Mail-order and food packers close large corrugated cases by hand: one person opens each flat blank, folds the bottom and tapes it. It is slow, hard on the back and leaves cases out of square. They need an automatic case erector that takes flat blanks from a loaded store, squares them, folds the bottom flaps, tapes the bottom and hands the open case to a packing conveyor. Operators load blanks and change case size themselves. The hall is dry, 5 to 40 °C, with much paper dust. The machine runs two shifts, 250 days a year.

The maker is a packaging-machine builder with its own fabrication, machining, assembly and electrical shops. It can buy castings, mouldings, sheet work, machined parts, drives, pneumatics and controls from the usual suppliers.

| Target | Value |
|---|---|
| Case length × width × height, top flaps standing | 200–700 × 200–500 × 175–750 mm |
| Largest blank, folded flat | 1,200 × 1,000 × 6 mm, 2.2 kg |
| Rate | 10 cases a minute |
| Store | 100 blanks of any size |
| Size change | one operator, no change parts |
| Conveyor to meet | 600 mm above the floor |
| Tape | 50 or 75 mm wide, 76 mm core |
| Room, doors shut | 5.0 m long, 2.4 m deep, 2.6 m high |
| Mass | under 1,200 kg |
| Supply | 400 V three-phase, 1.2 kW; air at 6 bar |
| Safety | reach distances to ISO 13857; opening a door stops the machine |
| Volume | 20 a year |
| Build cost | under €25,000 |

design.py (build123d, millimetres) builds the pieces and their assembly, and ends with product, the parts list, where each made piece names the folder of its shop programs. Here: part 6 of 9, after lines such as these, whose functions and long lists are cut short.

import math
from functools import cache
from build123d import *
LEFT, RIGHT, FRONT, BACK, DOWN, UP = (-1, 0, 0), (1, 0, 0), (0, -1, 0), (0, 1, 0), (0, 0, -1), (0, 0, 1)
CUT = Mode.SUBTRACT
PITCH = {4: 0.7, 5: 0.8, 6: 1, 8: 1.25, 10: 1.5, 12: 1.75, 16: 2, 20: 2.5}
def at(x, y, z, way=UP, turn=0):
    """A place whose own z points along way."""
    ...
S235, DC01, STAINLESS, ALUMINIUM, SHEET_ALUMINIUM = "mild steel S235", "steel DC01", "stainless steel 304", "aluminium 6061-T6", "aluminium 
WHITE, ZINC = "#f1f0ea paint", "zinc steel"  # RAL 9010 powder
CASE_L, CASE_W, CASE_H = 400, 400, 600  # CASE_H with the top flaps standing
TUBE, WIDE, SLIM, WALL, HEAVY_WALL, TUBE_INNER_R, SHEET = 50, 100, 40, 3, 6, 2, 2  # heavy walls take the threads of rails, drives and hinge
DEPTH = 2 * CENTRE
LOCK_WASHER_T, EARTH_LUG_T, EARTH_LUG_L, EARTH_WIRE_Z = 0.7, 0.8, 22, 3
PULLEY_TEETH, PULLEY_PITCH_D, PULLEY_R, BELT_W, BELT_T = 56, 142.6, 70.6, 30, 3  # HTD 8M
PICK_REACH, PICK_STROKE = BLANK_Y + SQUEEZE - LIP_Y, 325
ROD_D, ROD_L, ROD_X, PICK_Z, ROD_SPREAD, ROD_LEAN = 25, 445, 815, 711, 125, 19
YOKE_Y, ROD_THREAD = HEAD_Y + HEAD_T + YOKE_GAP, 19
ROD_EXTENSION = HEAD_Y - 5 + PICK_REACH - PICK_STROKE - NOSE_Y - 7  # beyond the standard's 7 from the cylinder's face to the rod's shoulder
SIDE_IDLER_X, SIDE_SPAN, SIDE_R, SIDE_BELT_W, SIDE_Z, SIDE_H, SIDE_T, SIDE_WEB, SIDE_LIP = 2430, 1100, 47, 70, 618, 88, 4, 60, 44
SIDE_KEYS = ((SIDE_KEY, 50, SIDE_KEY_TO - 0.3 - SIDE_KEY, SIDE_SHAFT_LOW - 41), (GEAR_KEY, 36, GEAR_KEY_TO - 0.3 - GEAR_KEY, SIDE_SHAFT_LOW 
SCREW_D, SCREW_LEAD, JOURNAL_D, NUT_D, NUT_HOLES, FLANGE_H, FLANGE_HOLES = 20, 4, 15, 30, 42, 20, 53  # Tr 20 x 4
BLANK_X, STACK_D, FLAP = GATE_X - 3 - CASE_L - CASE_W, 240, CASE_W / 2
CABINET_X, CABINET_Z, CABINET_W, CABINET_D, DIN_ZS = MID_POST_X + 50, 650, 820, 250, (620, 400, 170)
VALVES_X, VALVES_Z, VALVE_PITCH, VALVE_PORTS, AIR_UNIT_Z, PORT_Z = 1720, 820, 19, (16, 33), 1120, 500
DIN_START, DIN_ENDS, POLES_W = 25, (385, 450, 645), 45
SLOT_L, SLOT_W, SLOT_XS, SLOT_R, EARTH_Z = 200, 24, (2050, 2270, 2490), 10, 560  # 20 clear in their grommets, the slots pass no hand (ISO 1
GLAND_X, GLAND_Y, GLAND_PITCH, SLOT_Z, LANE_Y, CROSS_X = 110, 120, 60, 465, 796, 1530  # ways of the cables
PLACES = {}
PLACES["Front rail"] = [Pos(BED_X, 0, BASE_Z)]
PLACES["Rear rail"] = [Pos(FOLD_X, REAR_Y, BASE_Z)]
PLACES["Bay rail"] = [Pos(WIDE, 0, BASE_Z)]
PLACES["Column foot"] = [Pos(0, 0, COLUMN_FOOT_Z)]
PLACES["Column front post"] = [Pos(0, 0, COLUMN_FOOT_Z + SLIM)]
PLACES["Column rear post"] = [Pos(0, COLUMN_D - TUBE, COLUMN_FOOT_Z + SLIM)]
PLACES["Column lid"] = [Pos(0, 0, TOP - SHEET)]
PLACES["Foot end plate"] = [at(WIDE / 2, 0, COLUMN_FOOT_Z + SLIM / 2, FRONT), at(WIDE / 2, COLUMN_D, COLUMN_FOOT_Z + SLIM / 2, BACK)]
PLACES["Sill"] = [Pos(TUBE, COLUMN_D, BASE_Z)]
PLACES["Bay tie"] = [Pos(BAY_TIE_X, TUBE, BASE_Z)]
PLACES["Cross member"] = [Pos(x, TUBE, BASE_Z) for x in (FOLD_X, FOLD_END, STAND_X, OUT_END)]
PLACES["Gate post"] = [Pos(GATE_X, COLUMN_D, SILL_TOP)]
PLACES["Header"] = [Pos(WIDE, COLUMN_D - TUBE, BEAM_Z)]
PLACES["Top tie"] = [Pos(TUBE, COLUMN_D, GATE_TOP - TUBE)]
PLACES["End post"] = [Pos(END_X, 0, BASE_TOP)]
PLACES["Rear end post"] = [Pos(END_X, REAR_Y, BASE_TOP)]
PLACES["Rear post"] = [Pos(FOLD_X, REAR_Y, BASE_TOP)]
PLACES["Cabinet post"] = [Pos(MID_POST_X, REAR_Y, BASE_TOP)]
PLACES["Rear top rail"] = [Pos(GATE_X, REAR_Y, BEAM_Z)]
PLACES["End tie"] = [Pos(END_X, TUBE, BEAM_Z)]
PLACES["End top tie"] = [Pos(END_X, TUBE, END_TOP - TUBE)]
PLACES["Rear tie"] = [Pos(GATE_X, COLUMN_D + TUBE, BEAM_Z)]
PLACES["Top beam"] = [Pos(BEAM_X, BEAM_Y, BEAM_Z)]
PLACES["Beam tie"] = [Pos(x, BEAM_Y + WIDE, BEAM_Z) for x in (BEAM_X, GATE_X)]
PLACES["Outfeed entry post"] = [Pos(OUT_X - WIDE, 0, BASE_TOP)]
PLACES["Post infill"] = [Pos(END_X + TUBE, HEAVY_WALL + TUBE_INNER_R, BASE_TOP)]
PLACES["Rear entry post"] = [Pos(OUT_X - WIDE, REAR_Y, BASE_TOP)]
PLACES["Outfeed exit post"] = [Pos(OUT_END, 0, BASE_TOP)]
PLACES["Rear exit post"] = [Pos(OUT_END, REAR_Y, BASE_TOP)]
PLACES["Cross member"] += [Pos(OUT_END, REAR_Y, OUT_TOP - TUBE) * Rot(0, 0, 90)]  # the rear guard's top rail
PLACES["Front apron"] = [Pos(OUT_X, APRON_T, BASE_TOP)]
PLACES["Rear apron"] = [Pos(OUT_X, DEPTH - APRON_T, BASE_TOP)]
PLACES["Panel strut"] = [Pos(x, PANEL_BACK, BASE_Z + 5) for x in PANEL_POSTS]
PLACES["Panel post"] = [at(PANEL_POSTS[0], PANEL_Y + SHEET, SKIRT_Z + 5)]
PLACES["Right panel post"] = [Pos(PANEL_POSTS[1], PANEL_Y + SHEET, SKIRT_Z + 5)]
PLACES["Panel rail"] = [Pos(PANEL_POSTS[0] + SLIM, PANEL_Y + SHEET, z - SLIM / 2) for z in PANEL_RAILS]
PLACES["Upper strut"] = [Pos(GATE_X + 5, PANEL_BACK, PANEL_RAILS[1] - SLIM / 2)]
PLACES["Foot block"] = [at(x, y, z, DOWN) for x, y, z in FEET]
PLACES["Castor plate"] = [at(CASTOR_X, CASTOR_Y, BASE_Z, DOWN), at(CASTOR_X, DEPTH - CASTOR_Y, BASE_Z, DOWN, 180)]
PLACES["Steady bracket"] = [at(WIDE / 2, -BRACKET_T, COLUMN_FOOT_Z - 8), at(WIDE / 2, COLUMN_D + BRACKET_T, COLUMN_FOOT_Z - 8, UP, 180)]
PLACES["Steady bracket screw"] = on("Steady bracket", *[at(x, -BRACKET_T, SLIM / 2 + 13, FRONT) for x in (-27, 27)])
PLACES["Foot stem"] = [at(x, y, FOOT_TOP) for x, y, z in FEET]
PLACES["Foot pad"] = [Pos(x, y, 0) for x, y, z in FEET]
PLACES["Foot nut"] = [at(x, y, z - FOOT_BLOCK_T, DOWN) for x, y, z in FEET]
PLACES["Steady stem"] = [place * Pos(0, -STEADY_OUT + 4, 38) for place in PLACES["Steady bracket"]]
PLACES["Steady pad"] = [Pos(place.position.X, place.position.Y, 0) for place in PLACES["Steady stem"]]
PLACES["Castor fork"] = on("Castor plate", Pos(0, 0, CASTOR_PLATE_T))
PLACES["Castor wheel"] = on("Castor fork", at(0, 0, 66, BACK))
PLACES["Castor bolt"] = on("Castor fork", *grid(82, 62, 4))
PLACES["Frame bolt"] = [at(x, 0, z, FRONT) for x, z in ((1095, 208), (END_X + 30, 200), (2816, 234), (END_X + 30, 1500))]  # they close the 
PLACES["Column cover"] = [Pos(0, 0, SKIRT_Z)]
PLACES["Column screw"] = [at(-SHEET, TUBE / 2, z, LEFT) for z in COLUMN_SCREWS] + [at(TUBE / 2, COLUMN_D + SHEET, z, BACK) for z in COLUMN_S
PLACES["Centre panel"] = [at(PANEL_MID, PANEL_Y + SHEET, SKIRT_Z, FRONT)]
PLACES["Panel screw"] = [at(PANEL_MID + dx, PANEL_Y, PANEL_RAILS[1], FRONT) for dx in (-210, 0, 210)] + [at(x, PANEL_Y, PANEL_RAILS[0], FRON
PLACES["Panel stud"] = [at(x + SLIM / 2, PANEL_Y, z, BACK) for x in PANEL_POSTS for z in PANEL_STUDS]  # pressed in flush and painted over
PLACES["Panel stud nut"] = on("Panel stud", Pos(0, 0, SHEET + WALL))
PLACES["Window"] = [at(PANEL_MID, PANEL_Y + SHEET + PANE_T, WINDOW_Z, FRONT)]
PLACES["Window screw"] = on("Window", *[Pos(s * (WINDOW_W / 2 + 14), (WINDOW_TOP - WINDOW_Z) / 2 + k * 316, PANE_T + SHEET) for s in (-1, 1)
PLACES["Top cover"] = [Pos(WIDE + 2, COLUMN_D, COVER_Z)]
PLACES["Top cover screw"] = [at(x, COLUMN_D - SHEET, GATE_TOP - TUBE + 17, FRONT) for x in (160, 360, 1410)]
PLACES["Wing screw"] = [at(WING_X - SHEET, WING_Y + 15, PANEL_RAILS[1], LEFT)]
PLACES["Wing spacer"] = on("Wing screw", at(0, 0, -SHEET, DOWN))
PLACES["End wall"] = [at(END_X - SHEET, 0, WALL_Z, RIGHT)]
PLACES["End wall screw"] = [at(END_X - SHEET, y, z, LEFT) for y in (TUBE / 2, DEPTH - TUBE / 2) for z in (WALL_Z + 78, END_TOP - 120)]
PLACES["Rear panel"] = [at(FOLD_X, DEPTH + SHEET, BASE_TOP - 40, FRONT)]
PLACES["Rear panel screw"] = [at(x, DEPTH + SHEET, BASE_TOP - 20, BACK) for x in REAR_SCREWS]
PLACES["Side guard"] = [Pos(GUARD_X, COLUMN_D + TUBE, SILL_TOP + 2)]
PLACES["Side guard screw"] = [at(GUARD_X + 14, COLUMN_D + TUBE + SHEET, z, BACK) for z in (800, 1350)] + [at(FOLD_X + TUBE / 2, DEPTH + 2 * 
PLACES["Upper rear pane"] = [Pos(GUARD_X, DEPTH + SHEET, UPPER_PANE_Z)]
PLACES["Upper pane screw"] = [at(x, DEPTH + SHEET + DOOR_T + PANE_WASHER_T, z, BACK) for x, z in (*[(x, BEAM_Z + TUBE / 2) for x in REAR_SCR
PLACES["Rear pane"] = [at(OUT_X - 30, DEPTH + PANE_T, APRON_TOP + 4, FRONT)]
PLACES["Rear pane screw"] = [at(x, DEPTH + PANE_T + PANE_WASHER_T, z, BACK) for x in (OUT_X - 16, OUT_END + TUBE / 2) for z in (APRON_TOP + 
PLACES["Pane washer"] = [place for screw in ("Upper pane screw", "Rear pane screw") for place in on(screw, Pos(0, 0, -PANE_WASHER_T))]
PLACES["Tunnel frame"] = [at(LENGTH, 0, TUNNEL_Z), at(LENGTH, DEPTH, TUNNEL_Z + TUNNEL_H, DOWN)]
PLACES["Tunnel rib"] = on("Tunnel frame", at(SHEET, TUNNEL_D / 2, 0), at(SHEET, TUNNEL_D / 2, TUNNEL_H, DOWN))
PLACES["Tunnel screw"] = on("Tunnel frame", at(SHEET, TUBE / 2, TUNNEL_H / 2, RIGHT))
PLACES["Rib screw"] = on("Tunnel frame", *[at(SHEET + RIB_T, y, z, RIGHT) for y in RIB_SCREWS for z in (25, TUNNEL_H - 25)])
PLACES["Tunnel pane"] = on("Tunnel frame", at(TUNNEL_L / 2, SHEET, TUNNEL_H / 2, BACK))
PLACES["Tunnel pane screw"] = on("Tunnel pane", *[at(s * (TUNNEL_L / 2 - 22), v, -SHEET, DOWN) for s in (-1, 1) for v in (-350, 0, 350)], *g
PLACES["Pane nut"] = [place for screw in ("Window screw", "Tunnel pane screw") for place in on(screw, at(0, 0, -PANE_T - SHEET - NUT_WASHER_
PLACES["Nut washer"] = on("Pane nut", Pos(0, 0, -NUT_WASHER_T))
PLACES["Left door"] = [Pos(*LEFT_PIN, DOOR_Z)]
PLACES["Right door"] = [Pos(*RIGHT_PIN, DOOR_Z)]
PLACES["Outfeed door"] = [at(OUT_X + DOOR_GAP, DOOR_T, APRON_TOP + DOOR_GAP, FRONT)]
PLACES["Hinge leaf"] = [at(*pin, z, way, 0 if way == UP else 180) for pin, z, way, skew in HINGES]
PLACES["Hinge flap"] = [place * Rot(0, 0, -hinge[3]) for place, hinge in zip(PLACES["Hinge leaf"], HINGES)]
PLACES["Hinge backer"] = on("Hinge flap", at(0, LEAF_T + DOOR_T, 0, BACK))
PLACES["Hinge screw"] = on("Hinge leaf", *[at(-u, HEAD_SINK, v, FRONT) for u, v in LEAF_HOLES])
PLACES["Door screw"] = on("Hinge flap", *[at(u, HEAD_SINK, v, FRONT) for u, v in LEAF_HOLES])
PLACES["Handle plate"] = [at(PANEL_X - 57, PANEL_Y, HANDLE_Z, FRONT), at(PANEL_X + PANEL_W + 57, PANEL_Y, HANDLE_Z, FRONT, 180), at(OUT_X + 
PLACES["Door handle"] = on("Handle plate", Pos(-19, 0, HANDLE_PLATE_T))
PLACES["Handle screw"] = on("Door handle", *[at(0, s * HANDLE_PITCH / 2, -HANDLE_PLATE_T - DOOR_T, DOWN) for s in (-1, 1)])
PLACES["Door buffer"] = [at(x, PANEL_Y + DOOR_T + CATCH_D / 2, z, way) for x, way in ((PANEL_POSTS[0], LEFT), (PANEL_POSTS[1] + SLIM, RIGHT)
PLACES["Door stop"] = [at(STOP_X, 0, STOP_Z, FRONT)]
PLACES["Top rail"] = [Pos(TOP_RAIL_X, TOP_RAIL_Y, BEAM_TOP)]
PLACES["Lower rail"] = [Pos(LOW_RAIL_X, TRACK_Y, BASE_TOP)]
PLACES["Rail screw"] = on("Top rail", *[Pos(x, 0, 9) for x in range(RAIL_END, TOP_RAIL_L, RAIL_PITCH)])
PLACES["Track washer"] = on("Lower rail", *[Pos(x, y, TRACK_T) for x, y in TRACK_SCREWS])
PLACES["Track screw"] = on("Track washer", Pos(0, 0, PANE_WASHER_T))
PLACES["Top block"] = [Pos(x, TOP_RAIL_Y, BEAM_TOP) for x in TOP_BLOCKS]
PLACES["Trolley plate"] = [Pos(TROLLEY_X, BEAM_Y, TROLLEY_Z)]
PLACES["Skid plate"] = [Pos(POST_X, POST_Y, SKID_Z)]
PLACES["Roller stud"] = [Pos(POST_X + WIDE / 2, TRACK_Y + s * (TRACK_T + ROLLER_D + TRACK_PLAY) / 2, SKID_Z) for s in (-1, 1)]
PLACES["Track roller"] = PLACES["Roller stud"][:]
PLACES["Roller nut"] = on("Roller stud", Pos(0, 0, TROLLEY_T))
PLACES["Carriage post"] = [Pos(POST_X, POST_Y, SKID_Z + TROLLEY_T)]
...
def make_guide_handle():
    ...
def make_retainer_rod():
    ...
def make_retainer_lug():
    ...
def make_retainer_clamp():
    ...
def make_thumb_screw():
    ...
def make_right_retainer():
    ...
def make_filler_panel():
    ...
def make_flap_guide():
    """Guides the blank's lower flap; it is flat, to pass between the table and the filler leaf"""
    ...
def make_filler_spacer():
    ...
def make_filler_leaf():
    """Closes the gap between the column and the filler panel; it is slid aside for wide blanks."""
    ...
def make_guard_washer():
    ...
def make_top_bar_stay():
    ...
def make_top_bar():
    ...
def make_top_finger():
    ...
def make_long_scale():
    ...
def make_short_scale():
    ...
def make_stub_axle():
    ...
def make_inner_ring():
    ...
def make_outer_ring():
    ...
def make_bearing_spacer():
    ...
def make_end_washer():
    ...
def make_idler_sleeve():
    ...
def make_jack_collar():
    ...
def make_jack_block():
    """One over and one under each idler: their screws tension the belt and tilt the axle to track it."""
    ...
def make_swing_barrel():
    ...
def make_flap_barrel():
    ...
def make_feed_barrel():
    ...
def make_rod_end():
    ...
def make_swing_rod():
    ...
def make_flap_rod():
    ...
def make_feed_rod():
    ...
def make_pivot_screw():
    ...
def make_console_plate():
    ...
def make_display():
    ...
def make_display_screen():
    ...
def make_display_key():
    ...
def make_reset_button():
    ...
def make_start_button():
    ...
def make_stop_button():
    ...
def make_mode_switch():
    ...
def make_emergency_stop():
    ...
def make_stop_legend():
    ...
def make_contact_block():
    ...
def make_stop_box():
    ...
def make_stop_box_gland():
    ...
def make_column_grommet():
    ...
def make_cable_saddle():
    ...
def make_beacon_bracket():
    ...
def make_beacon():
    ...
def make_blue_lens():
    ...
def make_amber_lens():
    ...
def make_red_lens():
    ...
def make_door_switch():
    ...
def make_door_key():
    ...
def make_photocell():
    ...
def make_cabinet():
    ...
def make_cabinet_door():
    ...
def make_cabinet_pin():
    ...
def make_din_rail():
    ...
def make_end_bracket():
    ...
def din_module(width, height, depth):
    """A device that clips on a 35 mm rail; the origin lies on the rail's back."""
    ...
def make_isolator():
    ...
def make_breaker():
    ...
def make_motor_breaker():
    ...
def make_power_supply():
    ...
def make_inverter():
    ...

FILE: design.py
@cache
def make_controller():
    with BuildPart() as part:
        din_module(200, 95, 90)
    return part.part


@cache
def make_safety_relay():
    with BuildPart() as part:
        din_module(POLES_W, 100, 115)
    return part.part


@cache
def make_contactor():
    with BuildPart() as part:
        din_module(POLES_W, 80, 90)
    return part.part


@cache
def make_terminal_row():
    with BuildPart() as part:
        din_module(DIN_ENDS[2] - DIN_START, 60, 48)
    return part.part


@cache
def make_valve_bank():
    with BuildPart() as part:
        block(-95, 95, -50, 50, 0, 8, 4)
        block(-78, 78, -50, 50, 8, 42)
        for k in range(8):
            block(-75 + VALVE_PITCH * k, -58 + VALVE_PITCH * k, -46, 46, 42, 88, 2)
        boss(12, 14, *[at(VALVE_PITCH * (k - 3.5), -50, z, FRONT) for k in range(8) for z in VALVE_PORTS])  # ports
        boss(16, 24, at(-40, 50, 25, BACK), at(40, 50, 25, BACK), at(0, 50, 25, BACK))
        clearance_holes(part, "Valve bank", "Air screw")
    return part.part


@cache
def make_air_unit():
    with BuildPart() as part:
        block(-95, 95, -45, 45, 0, 8, 4)
        block(-72, 72, -24, 24, 8, 62, 3)
        boss(42, 95, at(0, -24, 36, FRONT))  # filter bowl
        boss(36, 55, at(0, 24, 36, BACK), at(-48, 24, 36, BACK))  # regulator and shut-off
        boss(40, 18, Pos(0, 0, 62))  # gauge
        boss(16, 16, at(-72, 0, 36, LEFT), at(72, 0, 36, RIGHT))
        clearance_holes(part, "Air unit", "Air screw")
    return part.part


@cache
def make_earth_lug():
    with BuildPart() as part:
        block(-EARTH_LUG_L, 0, -2.5, 2.5, 0, EARTH_LUG_T)
        boss(11, EARTH_LUG_T)
        boss(5.5, 9, at(-EARTH_LUG_L, 0, EARTH_WIRE_Z, RIGHT))
        bore(6.4, EARTH_LUG_T)
    return part.part


@cache
def make_earth_washer():
    """Its teeth bite through the powder coat."""
    with BuildPart() as part:
        turned([(3.2, 0), (5.5, 0), (5.5, LOCK_WASHER_T), (3.2, LOCK_WASHER_T)])
    return part.part


def edge_trim(width, height):
    """Rubber channel round a slot in the rear panel."""
    for over, low, high in ((4, -2, 0), (0, 0, SHEET), (1, SHEET, SHEET + 2)):
        block(-width / 2 - over, width / 2 + over, -height / 2 - over, height / 2 + over, low, high, SLOT_R + over)
    block(2 - width / 2, width / 2 - 2, 2 - height / 2, height / 2 - 2, -2, SHEET + 2, SLOT_R - 2, mode=CUT)


@cache
def make_cable_slot_grommet():
    with BuildPart() as part:
        edge_trim(SLOT_L, SLOT_W)
    return part.part


# ---- Work


@cache
def make_blank_stack():
    with BuildPart() as part:
        block(0, CASE_L + CASE_W, 0, STACK_D, 0, CASE_H + FLAP)
        for z in (0, CASE_H):  # flap slots
            block(CASE_L - 4, CASE_L + 4, 0, 3, z, z + FLAP, mode=CUT)
    return part.part


@cache
def make_case():
    with BuildPart() as part:
        block(0, CASE_L, 0, CASE_W, 0, CASE_H)
        block(3, CASE_L - 3, 3, CASE_W - 3, 6, CASE_H, mode=CUT)
        for x in (0, CASE_L):  # slots between the top flaps
            for y in (0, CASE_W):
                block(x - 5, x + 5, y - 5, y + 5, CASE_H - FLAP, CASE_H, mode=CUT)
    return part.part

# ---- Shorthand for the product's lists


def copies(*names):
    """All copies of "Pin", one copy "Pin-2", or a run "Pin-2..5"."""
    found = []
    for name in names:
        use, _, run = (name, "", f"1..{len(PLACES[name])}") if name in PLACES else name.rpartition("-")
        first, _, last = run.partition("..")
        piece, before = PIECE_OF.get(use, (use, 0))
        found += [f"{piece}-{before + k}" for k in range(int(first), int(last or first) + 1)]
    return found


PICK_CYLINDER = f"short tie-rod air cylinder 32 x {PICK_STROKE}, rod extended by {ROD_EXTENSION:g}, male thread {ROD_THREAD} long, cushioned, with flow valves and three reed switches"
LEAD_SCREW = "self-locking lead screw Tr 20 x 4, cut to length, with bronze nut"
WIDTH_LEAD_SCREW = "self-locking lead screw Tr 20 x 4, a right-hand and a left-hand half, cut to length, with two bronze nuts"
TAPE_HEAD = "bottom tape head for 50 to 75 mm tape, with two linked and sprung roller arms, sprung blade, brush and reel"
BARRELS, RODS = copies("Swing barrel", "Flap barrel", "Feed barrel"), copies("Swing rod", "Flap rod", "Feed rod")  # in the order of SWINGS


def place_of(copy):
    piece, _, number = copy.rpartition("-")
    return PLACES[piece][int(number) - 1]


def share(k, *pieces):
    """The first or the second half of each piece's copies."""
    return [copy for piece in pieces for n in [len(PLACES[piece]) // 2] for copy in copies(piece)[n * (k - 1):n * k]]


def axis_of(copy, way=UP):
    """One of a copy's own directions, in the machine."""
    place = place_of(copy)
    return [round(v, 4) + 0 for v in (place * Pos(way)).position - place.position]


def joined(how, pieces, *others):
    """Joins of the copies to each of the others: one to one if they are as many, else in equal shares."""
    joins = []
    for other in others:
        a, b = copies(pieces), copies(other)
        n = max(len(a), len(b))
        joins += [[a[k * len(a) // n], b[k * len(b) // n], how] for k in range(n)]
    return joins


def put(way, *names, travel=300):
    """One step for each name, all from one way; "A + B" go in together."""
    return [{"put": [name] if name[0] == "@" else copies(*name.split(" + ")), "from": way, "travel": travel} for name in names]


def fit(*names, way=UP, travel=None):
    """Screws, nuts, bearings and the like go on along their own axes."""
    steps = []
    for name in names:
        sides = {}
        for copy in copies(*name.split(" + ")):
            sides.setdefault(tuple(axis_of(copy, way)), []).append(copy)
        length = THREADED.get(copy.rpartition("-")[0], (0, 30))[1]
        steps += [{"put": batch, "from": side, "travel": travel or length + 10} for side, batch in sides.items()]
    return steps


def steer(name, *path):
    """A way in of several moves, listed from the place outward."""
    return {"put": [name] if name[0] == "@" else copies(*name.split(" + ")), "path": path}


def wind(name):
    return {"put": copies(name), "in_place": "wound"}


def cartridge(k, wheel, *end):
    """Two bearings and their spacer go into a wheel, and the wheel onto its stub axle."""
    lower, upper = (f"Inner ring-{n} + Outer ring-{n}" for n in (2 * k - 1, 2 * k))
    return group(f"cartridge {k}", wheel, *fit(lower, way=DOWN), *fit(f"Bearing spacer-{k}", upper, travel=60), *fit(f"Stub axle-{k}", way=DOWN, travel=80), *end)


def swing_cylinder(k):
    return group(f"cylinder {k}", {"put": [BARRELS[k - 1], RODS[k - 1]]}, *fit(f"Rod nut-{k}", f"Rod end-{k}"))


def group(name, first, *steps):
    """Built on the bench, beginning with first."""
    return {"group": name, "steps": [{"put": copies(first)} if isinstance(first, str) else first, *steps]}


def male(d, start, end, pitch=None):
    return [{"male": True, "d": d, "pitch": pitch or PITCH[d], "from": [0, 0, start], "to": [0, 0, end]}]


def tapped(d, start, end, pitch=None):
    return [{"male": False, "d": d, "pitch": pitch or PITCH[d], "from": [0, 0, start], "to": [0, 0, end]}]


def female(shape, piece, screw, grip, wall=None):
    """The tapped holes of a bought unit, for screws that pass grip before they reach it."""
    d, length = THREADED[screw]
    return [{"male": False, "d": d, "pitch": PITCH[d], "from": (seat * Pos(0, 0, -grip)).position, "to": (seat * Pos(0, 0, -(wall or length + 2 * PITCH[d]))).position} for seat in seats(shape, piece, screw)]


def hinge(name, base, body, copy, span=None, way=UP, **more):
    """A hinge about one of a copy's own axes."""
    return {"name": name, "type": "hinge", "on": base, "moves": body, "at": place_of(copy).position, "axis": axis_of(copy, way), **({"range": span} if span else {}), **more}


def slide(name, base, body, copy, way, span, **more):
    return {"name": name, "type": "slide", "on": base, "moves": body, "at": place_of(copy).position, "axis": way, "range": span, **more}


def spot(copy, x, y, z):
    """A point of a copy, in the machine."""
    return (place_of(copy) * Pos(x, y, z)).position


def plug(copy, x, y, z, way, lead=45):
    """The last two corners of a line that ends square on a port or gland."""
    return spot(copy, *(Vector(x, y, z) + Vector(way) * lead)), spot(copy, x, y, z)


def line(d, finish, *way, bend=0):
    """A cable or tube round its corners; a body's name puts the corners after it on that body."""
    body, bodies, corners = "frame", [], []
    for item in way:
        if isinstance(item, str):
            body = item
        else:
            bodies.append(body)
            corners.append(Vector(item))
    legs = [b - a for a, b in zip(corners, corners[1:])]
    through = [[bodies[0], corners[0], legs[0].normalized()]]
    for body, corner, before, after in zip(bodies[1:], corners[1:], legs, legs[1:]):
        ease = min(bend or 4 * d, 0.49 * before.length, 0.49 * after.length)
        through += [[body, corner + leg.normalized() * (side * ease), leg.normalized()] for side, leg in ((-1, before), (1, after))]
    return {"d": d, "finish": finish, "through": through + [[bodies[-1], corners[-1], legs[-1].normalized()]]}


def cable(d, *way, **more):
    return line(d, "dark grey rubber", *way, **more)


def air(*way, d=8, **more):
    return line(d, "#2f6cc0 plastic", *way, **more)


def from_cabinet(gland, offset=0, into=LANE_Y):
    """From the terminals, through a gland and the slot in the rear panel."""
    x, y, z = spot("Cabinet-1", GLAND_X + gland * GLAND_PITCH + offset, 0, GLAND_Y)
    return (x, DEPTH + 24, z + DIN_ZS[2] - 30), (x, DEPTH + 24, z + 60), (x, y, z + 60), (x, y, SLOT_Z), (x, into, SLOT_Z)


def from_valve(valve, port):
    """From a port of the valve bank, through the rear panel."""
    x, y, z = spot("Valve bank-1", VALVE_PITCH * (valve - 3.5), -64, VALVE_PORTS[port])
    row, out = PORT_Z + 4.5 - 9 * port, y + 45  # the tubes stand off from the panel, and so go square through its slot
    return (x, y, z), (x, y, z - 70), (x, out, z - 160), (x, out, row), (x, LANE_Y - 14 * port, row)


def drop(start, z):
    """The way so far, and on straight up or down to z."""
    return *start, (*start[-1][:2], z)


def overhead(start, z):
    """Up the back of the frame and along the rear top rail to the gate post."""
    return *drop(start, z), (CROSS_X, start[-1][1], z)


def run(travel):
    """The side belts run both cases on; the taped one stops when it has left them."""
    turn = math.degrees(travel / (SIDE_R + BELT_T))
    return {"folded case": travel, "taped case": min(travel, 525), "near belt": turn, "far belt": turn}


if __name__ == "__main__":
    assembly = Compound(children=[
        PLACES["Front rail"][0] * make_front_rail(),  # Front rail-1
        PLACES["Rear rail"][0] * make_rear_rail(),  # Rear rail-1
        PLACES["Bay rail"][0] * make_bay_rail(),  # Bay rail-1
        PLACES["Column foot"][0] * make_column_foot(),  # Column foot-1
        PLACES["Column front post"][0] * make_column_front_post(),  # Column front post-1
        PLACES["Column rear post"][0] * make_column_rear_post(),  # Column rear post-1
        PLACES["Column lid"][0] * make_column_lid(),  # Column lid-1
        *[place * make_foot_end_plate() for place in PLACES["Foot end plate"]],  # Foot end plate
        PLACES["Sill"][0] * make_sill(),  # Sill-1
        PLACES["Bay tie"][0] * make_bay_tie(),  # Bay tie-1
        *[place * make_cross_member() for place in PLACES["Cross member"]],  # Cross member
        PLACES["Gate post"][0] * make_gate_post(),  # Gate post-1
        PLACES["Header"][0] * make_header(),  # Header-1
        PLACES["Top tie"][0] * make_top_tie(),  # Top tie-1
        PLACES["End post"][0] * make_end_post(),  # End post-1
        PLACES["Rear end post"][0] * make_rear_end_post(),  # Rear end post-1
        PLACES["Rear post"][0] * make_rear_post(),  # Rear post-1
        PLACES["Cabinet post"][0] * make_cabinet_post(),  # Cabinet post-1
        PLACES["Rear top rail"][0] * make_rear_top_rail(),  # Rear top rail-1
        PLACES["End tie"][0] * make_end_tie(),  # End tie-1
        PLACES["End top tie"][0] * make_end_top_tie(),  # End top tie-1
        PLACES["Rear tie"][0] * make_rear_tie(),  # Rear tie-1
        PLACES["Top beam"][0] * make_top_beam(),  # Top beam-1
        *[place * make_beam_tie() for place in PLACES["Beam tie"]],  # Beam tie
        PLACES["Outfeed entry post"][0] * make_outfeed_entry_post(),  # Outfeed entry post-1
        PLACES["Post infill"][0] * make_post_infill(),  # Post infill-1
        PLACES["Rear entry post"][0] * make_rear_entry_post(),  # Rear entry post-1
        PLACES["Outfeed exit post"][0] * make_outfeed_exit_post(),  # Outfeed exit post-1
        PLACES["Rear exit post"][0] * make_rear_exit_post(),  # Rear exit post-1
        PLACES["Front apron"][0] * make_front_apron(),  # Front apron-1
        PLACES["Rear apron"][0] * make_rear_apron(),  # Rear apron-1
        *[place * make_panel_strut() for place in PLACES["Panel strut"]],  # Panel strut
        PLACES["Panel post"][0] * make_panel_post(),  # Panel post-1
        PLACES["Right panel post"][0] * make_right_panel_post(),  # Right panel post-1
        *[place * make_panel_rail() for place in PLACES["Panel rail"]],  # Panel rail
        PLACES["Upper strut"][0] * make_upper_strut(),  # Upper strut-1
        *[place * make_foot_block() for place in PLACES["Foot block"]],  # Foot block
        *[place * make_castor_plate() for place in PLACES["Castor plate"]],  # Castor plate
        *[place * make_steady_bracket() for place in PLACES["Steady bracket"]],  # Steady bracket
        *[place * button_screw(*THREADED["Button screw M6x12"]) for place in PLACES["Button screw M6x12"]],  # Button screw M6x12
        *[place * make_foot_stem() for place in PLACES["Foot stem"]],  # Foot stem
        *[place * make_foot_pad() for place in PLACES["Foot pad"]],  # Foot pad
        *[place * nut(20, True) for place in PLACES["Foot nut"]],  # Foot nut
        *[place * make_steady_stem() for place in PLACES["Steady stem"]],  # Steady stem
        *[place * make_steady_pad() for place in PLACES["Steady pad"]],  # Steady pad
        *[place * make_castor_fork() for place in PLACES["Castor fork"]],  # Castor fork
        *[place * make_castor_wheel() for place in PLACES["Castor wheel"]],  # Castor wheel
        *[place * cap_screw(*THREADED["Cap screw M8x12"]) for place in PLACES["Cap screw M8x12"]],  # Cap screw M8x12
        PLACES["Column cover"][0] * make_column_cover(),  # Column cover-1
        PLACES["Centre panel"][0] * make_centre_panel(),  # Centre panel-1
        *[place * clinch_stud() for place in PLACES["Clinch stud"]],  # Clinch stud
        *[place * nut(6) for place in PLACES["Nut M6"]],  # Nut M6
        PLACES["Window"][0] * make_window(),  # Window-1
        *[place * button_screw(*THREADED["Button screw M5x16"]) for place in PLACES["Button screw M5x16"]],  # Button screw M5x16
        PLACES["Top cover"][0] * make_top_cover(),  # Top cover-1
        *[place * button_screw(*THREADED["Button screw M6x30"]) for place in PLACES["Button screw M6x30"]],  # Button screw M6x30
        PLACES["Wing spacer"][0] * make_wing_spacer(),  # Wing spacer-1
        PLACES["End wall"][0] * make_end_wall(),  # End wall-1
        PLACES["Rear panel"][0] * make_rear_panel(),  # Rear panel-1
        PLACES["Side guard"][0] * make_side_guard(),  # Side guard-1
        PLACES["Upper rear pane"][0] * make_upper_rear_pane(),  # Upper rear pane-1
        *[place * button_screw(*THREADED["Button screw M6x16"]) for place in PLACES["Button screw M6x16"]],  # Button screw M6x16
        PLACES["Rear pane"][0] * make_rear_pane(),  # Rear pane-1
        *[place * make_pane_washer() for place in PLACES["Large washer M6"]],  # Large washer M6
        *[place * make_tunnel_frame() for place in PLACES["Tunnel frame"]],  # Tunnel frame
        *[place * make_tunnel_rib() for place in PLACES["Tunnel rib"]],  # Tunnel rib
        *[place * make_tunnel_pane() for place in PLACES["Tunnel pane"]],  # Tunnel pane
        *[place * make_nut_washer() for place in PLACES["Nut washer"]],  # Nut washer
        *[place * nut(5) for place in PLACES["Nut M5"]],  # Nut M5
        PLACES["Left door"][0] * make_left_door(),  # Left door-1
        PLACES["Right door"][0] * make_right_door(),  # Right door-1
        PLACES["Outfeed door"][0] * make_outfeed_door(),  # Outfeed door-1
        *[place * make_hinge_leaf() for place in PLACES["Hinge leaf"]],  # Hinge leaf
        *[place * make_hinge_flap() for place in PLACES["Hinge flap"]],  # Hinge flap
        *[place * make_hinge_backer() for place in PLACES["Hinge backer"]],  # Hinge backer
        *[place * button_screw(*THREADED["Button screw M5x12"]) for place in PLACES["Button screw M5x12"]],  # Button screw M5x12
        *[place * make_handle_plate() for place in PLACES["Handle plate"]],  # Handle plate
        *[place * make_door_handle() for place in PLACES["Door handle"]],  # Door handle
        *[place * make_door_buffer() for place in PLACES["Door buffer"]],  # Door buffer
        PLACES["Door stop"][0] * make_door_stop(),  # Door stop-1
        PLACES["Top rail"][0] * make_top_rail(),  # Top rail-1
        PLACES["Lower rail"][0] * make_lower_rail(),  # Lower rail-1
        *[place * cap_screw(*THREADED["Cap screw M5x16"]) for place in PLACES["Cap screw M5x16"]],  # Cap screw M5x16
        *[place * make_top_block() for place in PLACES["Top block"]],  # Top block
        PLACES["Trolley plate"][0] * make_trolley_plate(),  # Trolley plate-1
        PLACES["Skid plate"][0] * make_skid_plate(),  # Skid plate-1
        *[place * make_roller_stud() for place in PLACES["Roller stud"]],  # Roller stud
        *[place * make_track_roller() for place in PLACES["Track roller"]],  # Track roller
        *[place * nut(12) for place in PLACES["Roller nut"]],  # Roller nut
        PLACES["Carriage post"][0] * make_carriage_post(),  # Carriage post-1
        PLACES["Post lid"][0] * make_post_lid(),  # Post lid-1
        PLACES["Carriage arm"][0] * make_carriage_arm(),  # Carriage arm-1
        PLACES["Carriage neck"][0] * make_carriage_neck(),  # Carriage neck-1
        *[place * cap_screw(*THREADED["Block screw"]) for place in PLACES["Block screw"]],  # Block screw
        PLACES["Idler bracket"][0] * make_idler_bracket(),  # Idler bracket-1
        PLACES["Drive plate"][0] * make_drive_plate(),  # Drive plate-1
        *[place * cap_screw(*THREADED["Cap screw M6x16"]) for place in PLACES["Cap screw M6x16"]],  # Cap screw M6x16
        *[place * make_drive_pillar() for place in PLACES["Drive pillar"]],  # Drive pillar
        PLACES["Motor plate"][0] * make_motor_plate(),  # Motor plate-1
        *[place * cap_screw(*THREADED["Cap screw M8x25"]) for place in PLACES["Cap screw M8x25"]],  # Cap screw M8x25
        PLACES["Carriage gearmotor"][0] * make_carriage_gearmotor(),  # Carriage gearmotor-1
        PLACES["Carriage drive shaft"][0] * make_carriage_drive_shaft(),  # Carriage drive shaft-1
        PLACES["Drive pulley"][0] * make_drive_pulley(),  # Drive pulley-1
        PLACES["Idler pulley"][0] * make_idler_pulley(),  # Idler pulley-1
        PLACES["Drive bearing"][0] * make_drive_bearing(),  # Drive bearing-1
        PLACES["Drive bearing ring"][0] * make_drive_bearing_ring(),  # Drive bearing ring-1
        *[place * set_screw(*THREADED["Set screw M5x5"]) for place in PLACES["Set screw M5x5"]],  # Set screw M5x5
        PLACES["Toothed belt"][0] * make_toothed_belt(),  # Toothed belt-1
        PLACES["Belt clamp"][0] * make_belt_clamp(),  # Belt clamp-1
        PLACES["Belt clamp plate"][0] * make_belt_clamp_plate(),  # Belt clamp plate-1
        *[place * cap_screw(*THREADED["Cap screw M6x40"]) for place in PLACES["Cap screw M6x40"]],  # Cap screw M6x40
        *[place * make_buffer_bracket() for place in PLACES["Buffer bracket"]],  # Buffer bracket
        *[place * make_buffer_lug() for place in PLACES["Buffer lug"]],  # Buffer lug
        *[place * cap_screw(*THREADED["Cap screw M8x16"]) for place in PLACES["Cap screw M8x16"]],  # Cap screw M8x16
        *[place * make_carriage_buffer() for place in PLACES["Carriage buffer"]],  # Carriage buffer
        *[place * nut(20, True) for place in PLACES["Buffer nut"]],  # Buffer nut
        *[place * make_sensor_bracket() for place in PLACES["Sensor bracket"]],  # Sensor bracket
        *[place * cap_screw(*THREADED["Cap screw M6x12"]) for place in PLACES["Cap screw M6x12"]],  # Cap screw M6x12
        *[place * make_carriage_sensor() for place in PLACES["Carriage sensor"]],  # Carriage sensor
        *[place * nut(12, True) for place in PLACES["Thin nut M12"]],  # Thin nut M12
        PLACES["Chain tray"][0] * make_chain_tray(),  # Chain tray-1
        PLACES["Junction box"][0] * make_junction_box(),  # Junction box-1
        PLACES["Junction lid"][0] * make_junction_lid(),  # Junction lid-1
        *[place * make_junction_gland() for place in PLACES["Junction gland"]],  # Junction gland
        PLACES["Guide plate"][0] * make_guide_plate(),  # Guide plate-1
        PLACES["Nose plate"][0] * make_nose_plate(),  # Nose plate-1
        *[place * make_bushing_sleeve() for place in PLACES["Bushing sleeve"]],  # Bushing sleeve
        *[place * make_pick_bushing() for place in PLACES["Pick bushing"]],  # Pick bushing
        *[place * cap_screw(*THREADED["Cap screw M6x25"]) for place in PLACES["Cap screw M6x25"]],  # Cap screw M6x25
        *[place * make_ball_bushing() for place in PLACES["Ball bushing"]],  # Ball bushing
        PLACES["Pick cylinder"][0] * make_pick_cylinder(),  # Pick cylinder-1
        PLACES["Pick piston rod"][0] * make_pick_piston_rod(),  # Pick piston rod-1
        PLACES["Head plate"][0] * make_head_plate(),  # Head plate-1
        *[place * nut(10, True) for place in PLACES["Thin nut M10x1.25"]],  # Thin nut M10x1.25
        *[place * make_pick_rod() for place in PLACES["Pick rod"]],  # Pick rod
        PLACES["Rod yoke"][0] * make_rod_yoke(),  # Rod yoke-1
        PLACES["Stop slide"][0] * make_stop_slide(),  # Stop slide-1
        PLACES["Stop cylinder"][0] * make_stop_cylinder(),  # Stop cylinder-1
        PLACES["Stop plunger"][0] * make_stop_plunger(),  # Stop plunger-1
        *[place * make_cup_slat() for place in PLACES["Cup slat"]],  # Cup slat
        *[place * make_cup_bar() for place in PLACES["Cup bar"]],  # Cup bar
        *[place * make_pick_cup_stem() for place in PLACES["Pick cup stem"]],  # Pick cup stem
        *[place * suction_cup() for place in PLACES["Pick cup"]],  # Pick cup
        PLACES["Hose rail"][0] * make_hose_rail(),  # Hose rail-1
        *[place * tube_plug() for place in PLACES["Hose rail plug"]],  # Hose rail plug
        *[place * make_pick_ejector() for place in PLACES["Ejector"]],  # Ejector
        *[place * cap_screw(*THREADED["Cap screw M4x30"]) for place in PLACES["Cap screw M4x30"]],  # Cap screw M4x30
        PLACES["Pick valve"][0] * make_pick_valve(),  # Pick valve-1
        PLACES["Rodless beam"][0] * make_rodless_beam(),  # Rodless beam-1
        *[place * make_pusher_shaft() for place in PLACES["Pusher shaft"]],  # Pusher shaft
        *[place * cap_screw(*THREADED["Cap screw M10x25"]) for place in PLACES["Cap screw M10x25"]],  # Cap screw M10x25
        PLACES["Rodless cylinder"][0] * make_rodless_cylinder(),  # Rodless cylinder-1
        PLACES["Rodless driver"][0] * make_rodless_driver(),  # Rodless driver-1
        *[place * make_pusher_block() for place in PLACES["Pusher block"]],  # Pusher block
        PLACES["Pusher slide"][0] * make_pusher_slide(),  # Pusher slide-1
        PLACES["Coupling fork"][0] * make_coupling_fork(),  # Coupling fork-1
        PLACES["Pivot plate"][0] * make_pivot_plate(),  # Pivot plate-1
        PLACES["Opener spindle"][0] * make_opener_spindle(),  # Opener spindle-1
        PLACES["Opener crank"][0] * make_opener_crank(),  # Opener crank-1
        PLACES["Opener hanger"][0] * make_opener_hanger(),  # Opener hanger-1
        PLACES["Opener lever"][0] * make_opener_lever(),  # Opener lever-1
        *[place * make_opener_buffer() for place in PLACES["Opener buffer"]],  # Opener buffer
        *[place * make_cylinder_peg() for place in PLACES["Cylinder peg"]],  # Cylinder peg
        PLACES["Opener hub"][0] * make_opener_hub(),  # Opener hub-1
        *[place * make_hub_inner_ring() for place in PLACES["Hub inner ring"]],  # Hub inner ring
        *[place * make_hub_outer_ring() for place in PLACES["Hub outer ring"]],  # Hub outer ring
        PLACES["Hub spacer"][0] * make_hub_spacer(),  # Hub spacer-1
        PLACES["Spindle washer"][0] * make_spindle_washer(),  # Spindle washer-1
        *[place * button_screw(*THREADED["Button screw M10x25"]) for place in PLACES["Button screw M10x25"]],  # Button screw M10x25
        PLACES["Opener plate"][0] * make_opener_plate(),  # Opener plate-1
        PLACES["Opener backing"][0] * make_opener_backing(),  # Opener backing-1
        *[place * make_opener_cup_stem() for place in PLACES["Opener cup stem"]],  # Opener cup stem
        *[place * suction_cup() for place in PLACES["Opener cup"]],  # Opener cup
        PLACES["Folder beam"][0] * make_folder_beam(),  # Folder beam-1
        PLACES["Folder base"][0] * make_folder_base(),  # Folder base-1
        *[place * make_folder_cheek() for place in PLACES["Folder cheek"]],  # Folder cheek
        *[place * make_clamping_lever() for place in PLACES["Clamping lever"]],  # Clamping lever
        *[place * make_flat_lever() for place in PLACES["Flat lever"]],  # Flat lever
        PLACES["Short anchor"][0] * make_short_anchor(),  # Short anchor-1
        *[place * make_long_anchor() for place in PLACES["Long anchor"]],  # Long anchor
        *[place * make_pillow_block() for place in PLACES["Pillow block"]],  # Pillow block
        *[place * make_pillow_ring() for place in PLACES["Pillow ring"]],  # Pillow ring
        PLACES["Short shaft"][0] * make_short_shaft(),  # Short shaft-1
        PLACES["Short arm"][0] * make_short_arm(),  # Short arm-1
        PLACES["Short lever"][0] * make_short_lever(),  # Short lever-1
        PLACES["Short paddle"][0] * make_short_paddle(),  # Short paddle-1
        *[place * make_paddle_finger() for place in PLACES["Paddle finger"]],  # Paddle finger
        *[place * make_blade_shaft() for place in PLACES["Blade shaft"]],  # Blade shaft
        *[place * make_blade_rib() for place in PLACES["Blade rib"]],  # Blade rib
        *[place * make_folding_bar() for place in PLACES["Folding bar"]],  # Folding bar
        *[place * make_flap_plough() for place in PLACES["Flap plough"]],  # Flap plough
        *[place * make_long_beam() for place in PLACES["Long beam"]],  # Long beam
        *[place * make_beam_glide() for place in PLACES["Beam glide"]],  # Beam glide
        *[place * make_long_stand() for place in PLACES["Long stand"]],  # Long stand
        *[place * make_kicker_stand() for place in PLACES["Kicker stand"]],  # Kicker stand
        PLACES["Kicker anchor"][0] * make_kicker_anchor(),  # Kicker anchor-1
        PLACES["Kicker blade"][0] * make_kicker_blade(),  # Kicker blade-1
        *[place * make_blade_bush() for place in PLACES["Blade bush"]],  # Blade bush
        PLACES["Near belt housing"][0] * make_near_belt_housing(),  # Near belt housing-1
        PLACES["Far belt housing"][0] * make_far_belt_housing(),  # Far belt housing-1
        *[place * make_belt_floor() for place in PLACES["Belt floor"]],  # Belt floor
        PLACES["Near carrier"][0] * make_near_carrier(),  # Near carrier-1
        PLACES["Far carrier"][0] * make_far_carrier(),  # Far carrier-1
        *[place * make_belt_backing() for place in PLACES["Belt backing"]],  # Belt backing
        *[place * cap_screw(*THREADED["Backing screw"]) for place in PLACES["Backing screw"]],  # Backing screw
        *[place * make_side_belt() for place in PLACES["Side belt"]],  # Side belt
        *[place * make_side_idler() for place in PLACES["Side idler"]],  # Side idler
        *[place * make_side_drive_pulley() for place in PLACES["Side drive pulley"]],  # Side drive pulley
        PLACES["Near gearmotor"][0] * make_near_gearmotor(),  # Near gearmotor-1
        PLACES["Far gearmotor"][0] * make_far_gearmotor(),  # Far gearmotor-1
        *[place * make_gear_hub() for place in PLACES["Gear hub"]],  # Gear hub
        *[place * make_side_drive_shaft() for place in PLACES["Side drive shaft"]],  # Side drive shaft
        *[place * parallel_key(*SIDE_KEYS[0][:2]) for place in PLACES["Pulley key"]],  # Pulley key
        *[place * parallel_key(*SIDE_KEYS[1][:2]) for place in PLACES["Gearbox key"]],  # Gearbox key
        *[place * hex_bolt(*THREADED["Hex screw M6x12"]) for place in PLACES["Hex screw M6x12"]],  # Hex screw M6x12
        *[place * make_steady_housing() for place in PLACES["Steady housing"]],  # Steady housing
        *[place * make_cross_shaft() for place in PLACES["Cross shaft"]],  # Cross shaft
        *[place * cap_screw(*THREADED["Cap screw M5x10"]) for place in PLACES["Cap screw M5x10"]],  # Cap screw M5x10
        *[place * clamp_collar(ROD_D) for place in PLACES["Shaft collar"]],  # Shaft collar
        PLACES["Width screw"][0] * make_width_screw(),  # Width screw-1
        PLACES["Second width screw"][0] * make_second_width_screw(),  # Second width screw-1
        PLACES["Far width screw"][0] * make_far_width_screw(),  # Far width screw-1
        PLACES["Second far screw"][0] * make_second_far_screw(),  # Second far screw-1
        *[place * make_width_coupling() for place in PLACES["Width coupling"]],  # Width coupling
        PLACES["Loose crank"][0] * make_loose_crank(),  # Loose crank-1
        *[place * make_width_nut() for place in PLACES["Width nut"]],  # Width nut
        *[place * make_flange_bearing() for place in PLACES["Flange bearing"]],  # Flange bearing
        *[place * set_screw(*THREADED["Set screw M6x12"]) for place in PLACES["Set screw M6x12"]],  # Set screw M6x12
        PLACES["Width chain"][0] * make_width_chain(),  # Width chain-1
        PLACES["Width counter"][0] * make_width_counter(),  # Width counter-1
        *[place * make_deck_post() for place in PLACES["Deck post"]],  # Deck post
        *[place * make_deck_bearer() for place in PLACES["Deck bearer"]],  # Deck bearer
        PLACES["Deck"][0] * make_deck(),  # Deck-1
        *[place * make_tape_head_rod() for place in PLACES["Tape head rod"]],  # Tape head rod
        PLACES["Tape head"][0] * make_tape_head(),  # Tape head-1
        *[place * make_tape_arm() for place in PLACES["Tape arm"]],  # Tape arm
        PLACES["Tape link"][0] * make_tape_link(),  # Tape link-1
        PLACES["Tape blade"][0] * make_tape_blade(),  # Tape blade-1
        *[place * make_tape_spring() for place in PLACES["Tape spring"]],  # Tape spring
        *[place * make_tape_roller() for place in PLACES["Tape roller"]],  # Tape roller
        PLACES["Tape roll"][0] * make_tape_roll(),  # Tape roll-1
        PLACES["Top plate"][0] * make_top_plate(),  # Top plate-1
        PLACES["Mast foot"][0] * make_mast_foot(),  # Mast foot-1
        PLACES["Mast"][0] * make_mast(),  # Mast-1
        PLACES["Mast bracket"][0] * make_mast_bracket(),  # Mast bracket-1
        PLACES["Wheel beam"][0] * make_wheel_beam(),  # Wheel beam-1
        *[place * make_mast_guide() for place in PLACES["Mast guide"]],  # Mast guide
        *[place * make_end_washer() for place in PLACES["Large washer"]],  # Large washer
        *[place * cap_screw(*THREADED["Mast guide screw"]) for place in PLACES["Mast guide screw"]],  # Mast guide screw
        *[place * nut(8) for place in PLACES["Mast guide nut"]],  # Mast guide nut
        PLACES["Mast screw"][0] * make_mast_screw(),  # Mast screw-1
        *[place * button_screw(*THREADED["Button screw M5x25"]) for place in PLACES["Button screw M5x25"]],  # Button screw M5x25
        PLACES["Mast handwheel"][0] * make_mast_handwheel(),  # Mast handwheel-1
        *[place * make_handwheel_pin() for place in PLACES["Handwheel pin"]],  # Handwheel pin
        PLACES["Bevel gearbox"][0] * make_bevel_gearbox(),  # Bevel gearbox-1
        PLACES["Bevel output"][0] * make_bevel_output(),  # Bevel output-1
        PLACES["Bevel input"][0] * make_bevel_input(),  # Bevel input-1
        PLACES["Wheel shaft"][0] * make_wheel_shaft(),  # Wheel shaft-1
        PLACES["Wheel lug"][0] * make_wheel_lug(),  # Wheel lug-1
        PLACES["Flag lug"][0] * make_flag_lug(),  # Flag lug-1
        PLACES["Case flag"][0] * make_case_flag(),  # Case flag-1
        *[place * clamp_collar(SCREW_D) for place in PLACES["Screw collar"]],  # Screw collar
        PLACES["Magazine front rail"][0] * make_magazine_front_rail(),  # Magazine front rail-1
        *[place * make_magazine_side_rail() for place in PLACES["Magazine side rail"]],  # Magazine side rail
        PLACES["Magazine rear rail"][0] * make_magazine_rear_rail(),  # Magazine rear rail-1
        PLACES["Lift post"][0] * make_lift_post(),  # Lift post-1
        PLACES["Lift post cap"][0] * make_lift_post_cap(),  # Lift post cap-1
        *[place * make_lift_screw() for place in PLACES["Lift screw"]],  # Lift screw
        *[place * make_lift_sprocket() for place in PLACES["Sprocket"]],  # Sprocket
        PLACES["Lift chain"][0] * make_lift_chain(),  # Lift chain-1
        *[place * make_chain_guide() for place in PLACES["Chain guide"]],  # Chain guide
        PLACES["Crank hub"][0] * make_crank_hub(),  # Crank hub-1
        PLACES["Crank arm"][0] * make_crank_arm(),  # Crank arm-1
        PLACES["Crank handle"][0] * make_crank_handle(),  # Crank handle-1

        PLACES["Table front tube"][0] * make_table_front_tube(),  # Table front tube-1
        PLACES["Table rear tube"][0] * make_table_rear_tube(),  # Table rear tube-1
        PLACES["Table spine"][0] * make_table_spine(),  # Table spine-1
        *[place * make_table_ear() for place in PLACES["Table ear"]],  # Table ear
        *[place * make_lead_nut() for place in PLACES["Lead nut"]],  # Lead nut
        *[place * make_feed_rail() for place in PLACES["Feed rail"]],  # Feed rail
        *[place * make_feed_bearing() for place in PLACES["Feed bearing"]],  # Feed bearing
        PLACES["Backstop"][0] * make_backstop(),  # Backstop-1
        PLACES["Backstop ring"][0] * make_backstop_ring(),  # Backstop ring-1
        *[place * make_feed_shaft() for place in PLACES["Feed shaft"]],  # Feed shaft
        *[place * make_feed_pulley() for place in PLACES["Feed pulley"]],  # Feed pulley
        *[place * make_feed_belt() for place in PLACES["Feed belt"]],  # Feed belt
        PLACES["Feed lever"][0] * make_feed_lever(),  # Feed lever-1
        PLACES["Feed clutch"][0] * make_feed_clutch(),  # Feed clutch-1
        PLACES["Table nose"][0] * make_table_nose(),  # Table nose-1
        PLACES["Nose ledge"][0] * make_nose_ledge(),  # Nose ledge-1
        *[place * make_follower_stay() for place in PLACES["Follower stay"]],  # Follower stay
        PLACES["Follower shaft"][0] * make_follower_shaft(),  # Follower shaft-1
        PLACES["Follower"][0] * make_follower(),  # Follower-1
        *[place * make_follower_stub() for place in PLACES["Follower stub"]],  # Follower stub
        PLACES["Follower face"][0] * make_follower_face(),  # Follower face-1
        PLACES["Follower arm"][0] * make_follower_arm(),  # Follower arm-1
        PLACES["Catch post"][0] * make_catch_post(),  # Catch post-1
        PLACES["Follower catch"][0] * make_follower_catch(),  # Follower catch-1
        *[place * button_screw(*THREADED["Follower arm screw"]) for place in PLACES["Follower arm screw"]],  # Follower arm screw
        PLACES["Spring reel"][0] * make_spring_reel(),  # Spring reel-1
        PLACES["Gate end plate"][0] * make_gate_end_plate(),  # Gate end plate-1
        PLACES["Gate far plate"][0] * make_gate_far_plate(),  # Gate far plate-1
        *[place * make_gate_shaft() for place in PLACES["Gate shaft"]],  # Gate shaft
        *[place * make_shaft_shim() for place in PLACES["Shaft shim"]],  # Shaft shim
        PLACES["Gate upright"][0] * make_gate_upright(),  # Gate upright-1
        PLACES["Gate head"][0] * make_gate_head(),  # Gate head-1
        *[place * make_glide_pad() for place in PLACES["Glide pad"]],  # Glide pad
        PLACES["Gate track"][0] * make_gate_track(),  # Gate track-1
        PLACES["Gate lock lug"][0] * make_gate_lock_lug(),  # Gate lock lug-1
        PLACES["Gate knob"][0] * make_gate_knob(),  # Gate knob-1
        PLACES["Gate screw"][0] * make_gate_screw(),  # Gate screw-1
        *[place * clamp_collar(JOURNAL_D) for place in PLACES["Journal collar"]],  # Journal collar
        *[place * make_left_stack_guide() for place in PLACES["Left stack guide"]],  # Left stack guide
        *[place * make_right_stack_guide() for place in PLACES["Right stack guide"]],  # Right stack guide
        *[place * make_guide_riser() for place in PLACES["Guide riser"]],  # Guide riser
        PLACES["Shutter post"][0] * make_shutter_post(),  # Shutter post-1
        PLACES["Shutter case"][0] * make_shutter_case(),  # Shutter case-1
        PLACES["Shutter curtain"][0] * make_shutter_curtain(),  # Shutter curtain-1
        PLACES["Gate hood"][0] * make_gate_hood(),  # Gate hood-1
        PLACES["Hood cheek"][0] * make_hood_cheek(),  # Hood cheek-1
        PLACES["Guide handle"][0] * make_guide_handle(),  # Guide handle-1
        PLACES["Retainer rod"][0] * make_retainer_rod(),  # Retainer rod-1
        *[place * make_retainer_lug() for place in PLACES["Retainer lug"]],  # Retainer lug
        *[place * make_thumb_screw() for place in PLACES["Thumb screw"]],  # Thumb screw
        *[place * make_retainer_clamp() for place in PLACES["Retainer clamp"]],  # Retainer clamp
        PLACES["Right retainer"][0] * make_right_retainer(),  # Right retainer-1
        PLACES["Filler panel"][0] * make_filler_panel(),  # Filler panel-1
        PLACES["Flap guide"][0] * make_flap_guide(),  # Flap guide-1
        *[place * make_filler_spacer() for place in PLACES["Filler spacer"]],  # Filler spacer
        PLACES["Filler leaf"][0] * make_filler_leaf(),  # Filler leaf-1
        *[place * make_guard_washer() for place in PLACES["Guard washer"]],  # Guard washer
        PLACES["Top bar stay"][0] * make_top_bar_stay(),  # Top bar stay-1
        PLACES["Top bar"][0] * make_top_bar(),  # Top bar-1
        PLACES["Top finger"][0] * make_top_finger(),  # Top finger-1
        PLACES["Long scale"][0] * make_long_scale(),  # Long scale-1
        *[place * make_short_scale() for place in PLACES["Short scale"]],  # Short scale
        *[place * make_stub_axle() for place in PLACES["Stub axle"]],  # Stub axle
        *[place * make_inner_ring() for place in PLACES["Inner ring"]],  # Inner ring
        *[place * make_outer_ring() for place in PLACES["Outer ring"]],  # Outer ring
        *[place * make_bearing_spacer() for place in PLACES["Bearing spacer"]],  # Bearing spacer
        *[place * make_idler_sleeve() for place in PLACES["Idler sleeve"]],  # Idler sleeve
        *[place * make_jack_collar() for place in PLACES["Jack collar"]],  # Jack collar
        *[place * button_screw(*THREADED["Idler top screw"]) for place in PLACES["Idler top screw"]],  # Idler top screw
        *[place * button_screw(*THREADED["Idler foot screw"]) for place in PLACES["Idler foot screw"]],  # Idler foot screw
        *[place * make_jack_block() for place in PLACES["Jack block"]],  # Jack block
        *[place * set_screw(*THREADED["Jack screw"]) for place in PLACES["Jack screw"]],  # Jack screw
        *[place * make_swing_barrel() for place in PLACES["Swing barrel"]],  # Swing barrel
        *[place * make_flap_barrel() for place in PLACES["Flap barrel"]],  # Flap barrel
        PLACES["Feed barrel"][0] * make_feed_barrel(),  # Feed barrel-1
        *[place * make_rod_end() for place in PLACES["Rod end"]],  # Rod end
        *[place * make_swing_rod() for place in PLACES["Swing rod"]],  # Swing rod
        *[place * make_flap_rod() for place in PLACES["Flap rod"]],  # Flap rod
        PLACES["Feed rod"][0] * make_feed_rod(),  # Feed rod-1
        *[place * make_pivot_screw() for place in PLACES["Pivot screw"]],  # Pivot screw
        PLACES["Console plate"][0] * make_console_plate(),  # Console plate-1
        PLACES["Display"][0] * make_display(),  # Display-1
        PLACES["Display screen"][0] * make_display_screen(),  # Display screen-1
        *[place * make_display_key() for place in PLACES["Display key"]],  # Display key
        PLACES["Reset button"][0] * make_reset_button(),  # Reset button-1
        PLACES["Start button"][0] * make_start_button(),  # Start button-1
        PLACES["Stop button"][0] * make_stop_button(),  # Stop button-1
        PLACES["Mode switch"][0] * make_mode_switch(),  # Mode switch-1
        *[place * make_emergency_stop() for place in PLACES["Emergency stop"]],  # Emergency stop
        PLACES["Stop legend"][0] * make_stop_legend(),  # Stop legend-1
        *[place * make_contact_block() for place in PLACES["Contact block"]],  # Contact block
        PLACES["Stop box"][0] * make_stop_box(),  # Stop box-1
        *[place * nut(4) for place in PLACES["Stop box nut"]],  # Stop box nut
        PLACES["Stop box gland"][0] * make_stop_box_gland(),  # Stop box gland-1
        *[place * make_column_grommet() for place in PLACES["Column grommet"]],  # Column grommet
        *[place * make_cable_saddle() for place in PLACES["Cable saddle"]],  # Cable saddle
        PLACES["Beacon bracket"][0] * make_beacon_bracket(),  # Beacon bracket-1
        PLACES["Beacon"][0] * make_beacon(),  # Beacon-1
        PLACES["Blue lens"][0] * make_blue_lens(),  # Blue lens-1
        PLACES["Amber lens"][0] * make_amber_lens(),  # Amber lens-1
        PLACES["Red lens"][0] * make_red_lens(),  # Red lens-1
        *[place * make_door_switch() for place in PLACES["Door switch"]],  # Door switch
        *[place * make_door_key() for place in PLACES["Door key"]],  # Door key
        *[place * button_screw(*THREADED["Button screw M4x16"]) for place in PLACES["Button screw M4x16"]],  # Button screw M4x16
        *[place * make_photocell() for place in PLACES["Photocell"]],  # Photocell
        PLACES["Cabinet"][0] * make_cabinet(),  # Cabinet-1
        PLACES["Cabinet door"][0] * make_cabinet_door(),  # Cabinet door-1
        *[place * make_cabinet_pin() for place in PLACES["Cabinet pin"]],  # Cabinet pin
        *[place * make_din_rail() for place in PLACES["DIN rail"]],  # DIN rail
        *[place * make_end_bracket() for place in PLACES["End bracket"]],  # End bracket
        PLACES["Isolator"][0] * make_isolator(),  # Isolator-1
        *[place * make_breaker() for place in PLACES["Breaker"]],  # Breaker
        *[place * make_motor_breaker() for place in PLACES["Motor breaker"]],  # Motor breaker
        PLACES["Power supply"][0] * make_power_supply(),  # Power supply-1
        PLACES["Inverter"][0] * make_inverter(),  # Inverter-1
        PLACES["Controller"][0] * make_controller(),  # Controller-1
        PLACES["Safety relay"][0] * make_safety_relay(),  # Safety relay-1
        *[place * make_contactor() for place in PLACES["Contactor"]],  # Contactor
        PLACES["Terminal row"][0] * make_terminal_row(),  # Terminal row-1
        PLACES["Valve bank"][0] * make_valve_bank(),  # Valve bank-1
        PLACES["Air unit"][0] * make_air_unit(),  # Air unit-1
        PLACES["Earth lug"][0] * make_earth_lug(),  # Earth lug-1
        PLACES["Earth washer"][0] * make_earth_washer(),  # Earth washer-1
        *[place * make_cable_slot_grommet() for place in PLACES["Cable slot grommet"]],  # Cable slot grommet
        PLACES["Blank stack"][0] * make_blank_stack(),  # Blank stack-1
        *[place * make_case() for place in PLACES["Case"]],  # Case
    ])

    PUSHER = copies("Rodless driver", "Pusher block", "Pusher slide", "Pusher block screw", "Coupling fork", "Fork screw", "Pivot plate", "Pivot lever",
        "Cylinder peg-2", "Opener spindle", "Hub inner ring", "Hub spacer", "Spindle washer", "Spindle screw", "Pivot screw-1",
        "Buffer bracket-3..4", "Buffer bracket screw-5..8", "Opener buffer", "Buffer nut-9..12")
    OPENING_ARM = copies("Opener crank", "Opener hanger", "Opener lever", "Cylinder peg-1", "Opener hub", "Opener hub screw", "Opener plate",
        "Opener plate screw", "Opener backing", "Opener backing screw", "Opener stud", "Opener cup stem", "Opener cup", "Opener ejector", "Opener ejector screw", "Hub outer ring",
        "Pivot screw-7")
    product = {
        "name": "Automatic case erector",
        "yearly": 20,
        "pieces": {
            "Front rail": {"folder": "front_rail", "material": S235, "finish": WHITE},
            "Rear rail": {"folder": "rear_rail", "material": S235, "finish": WHITE},
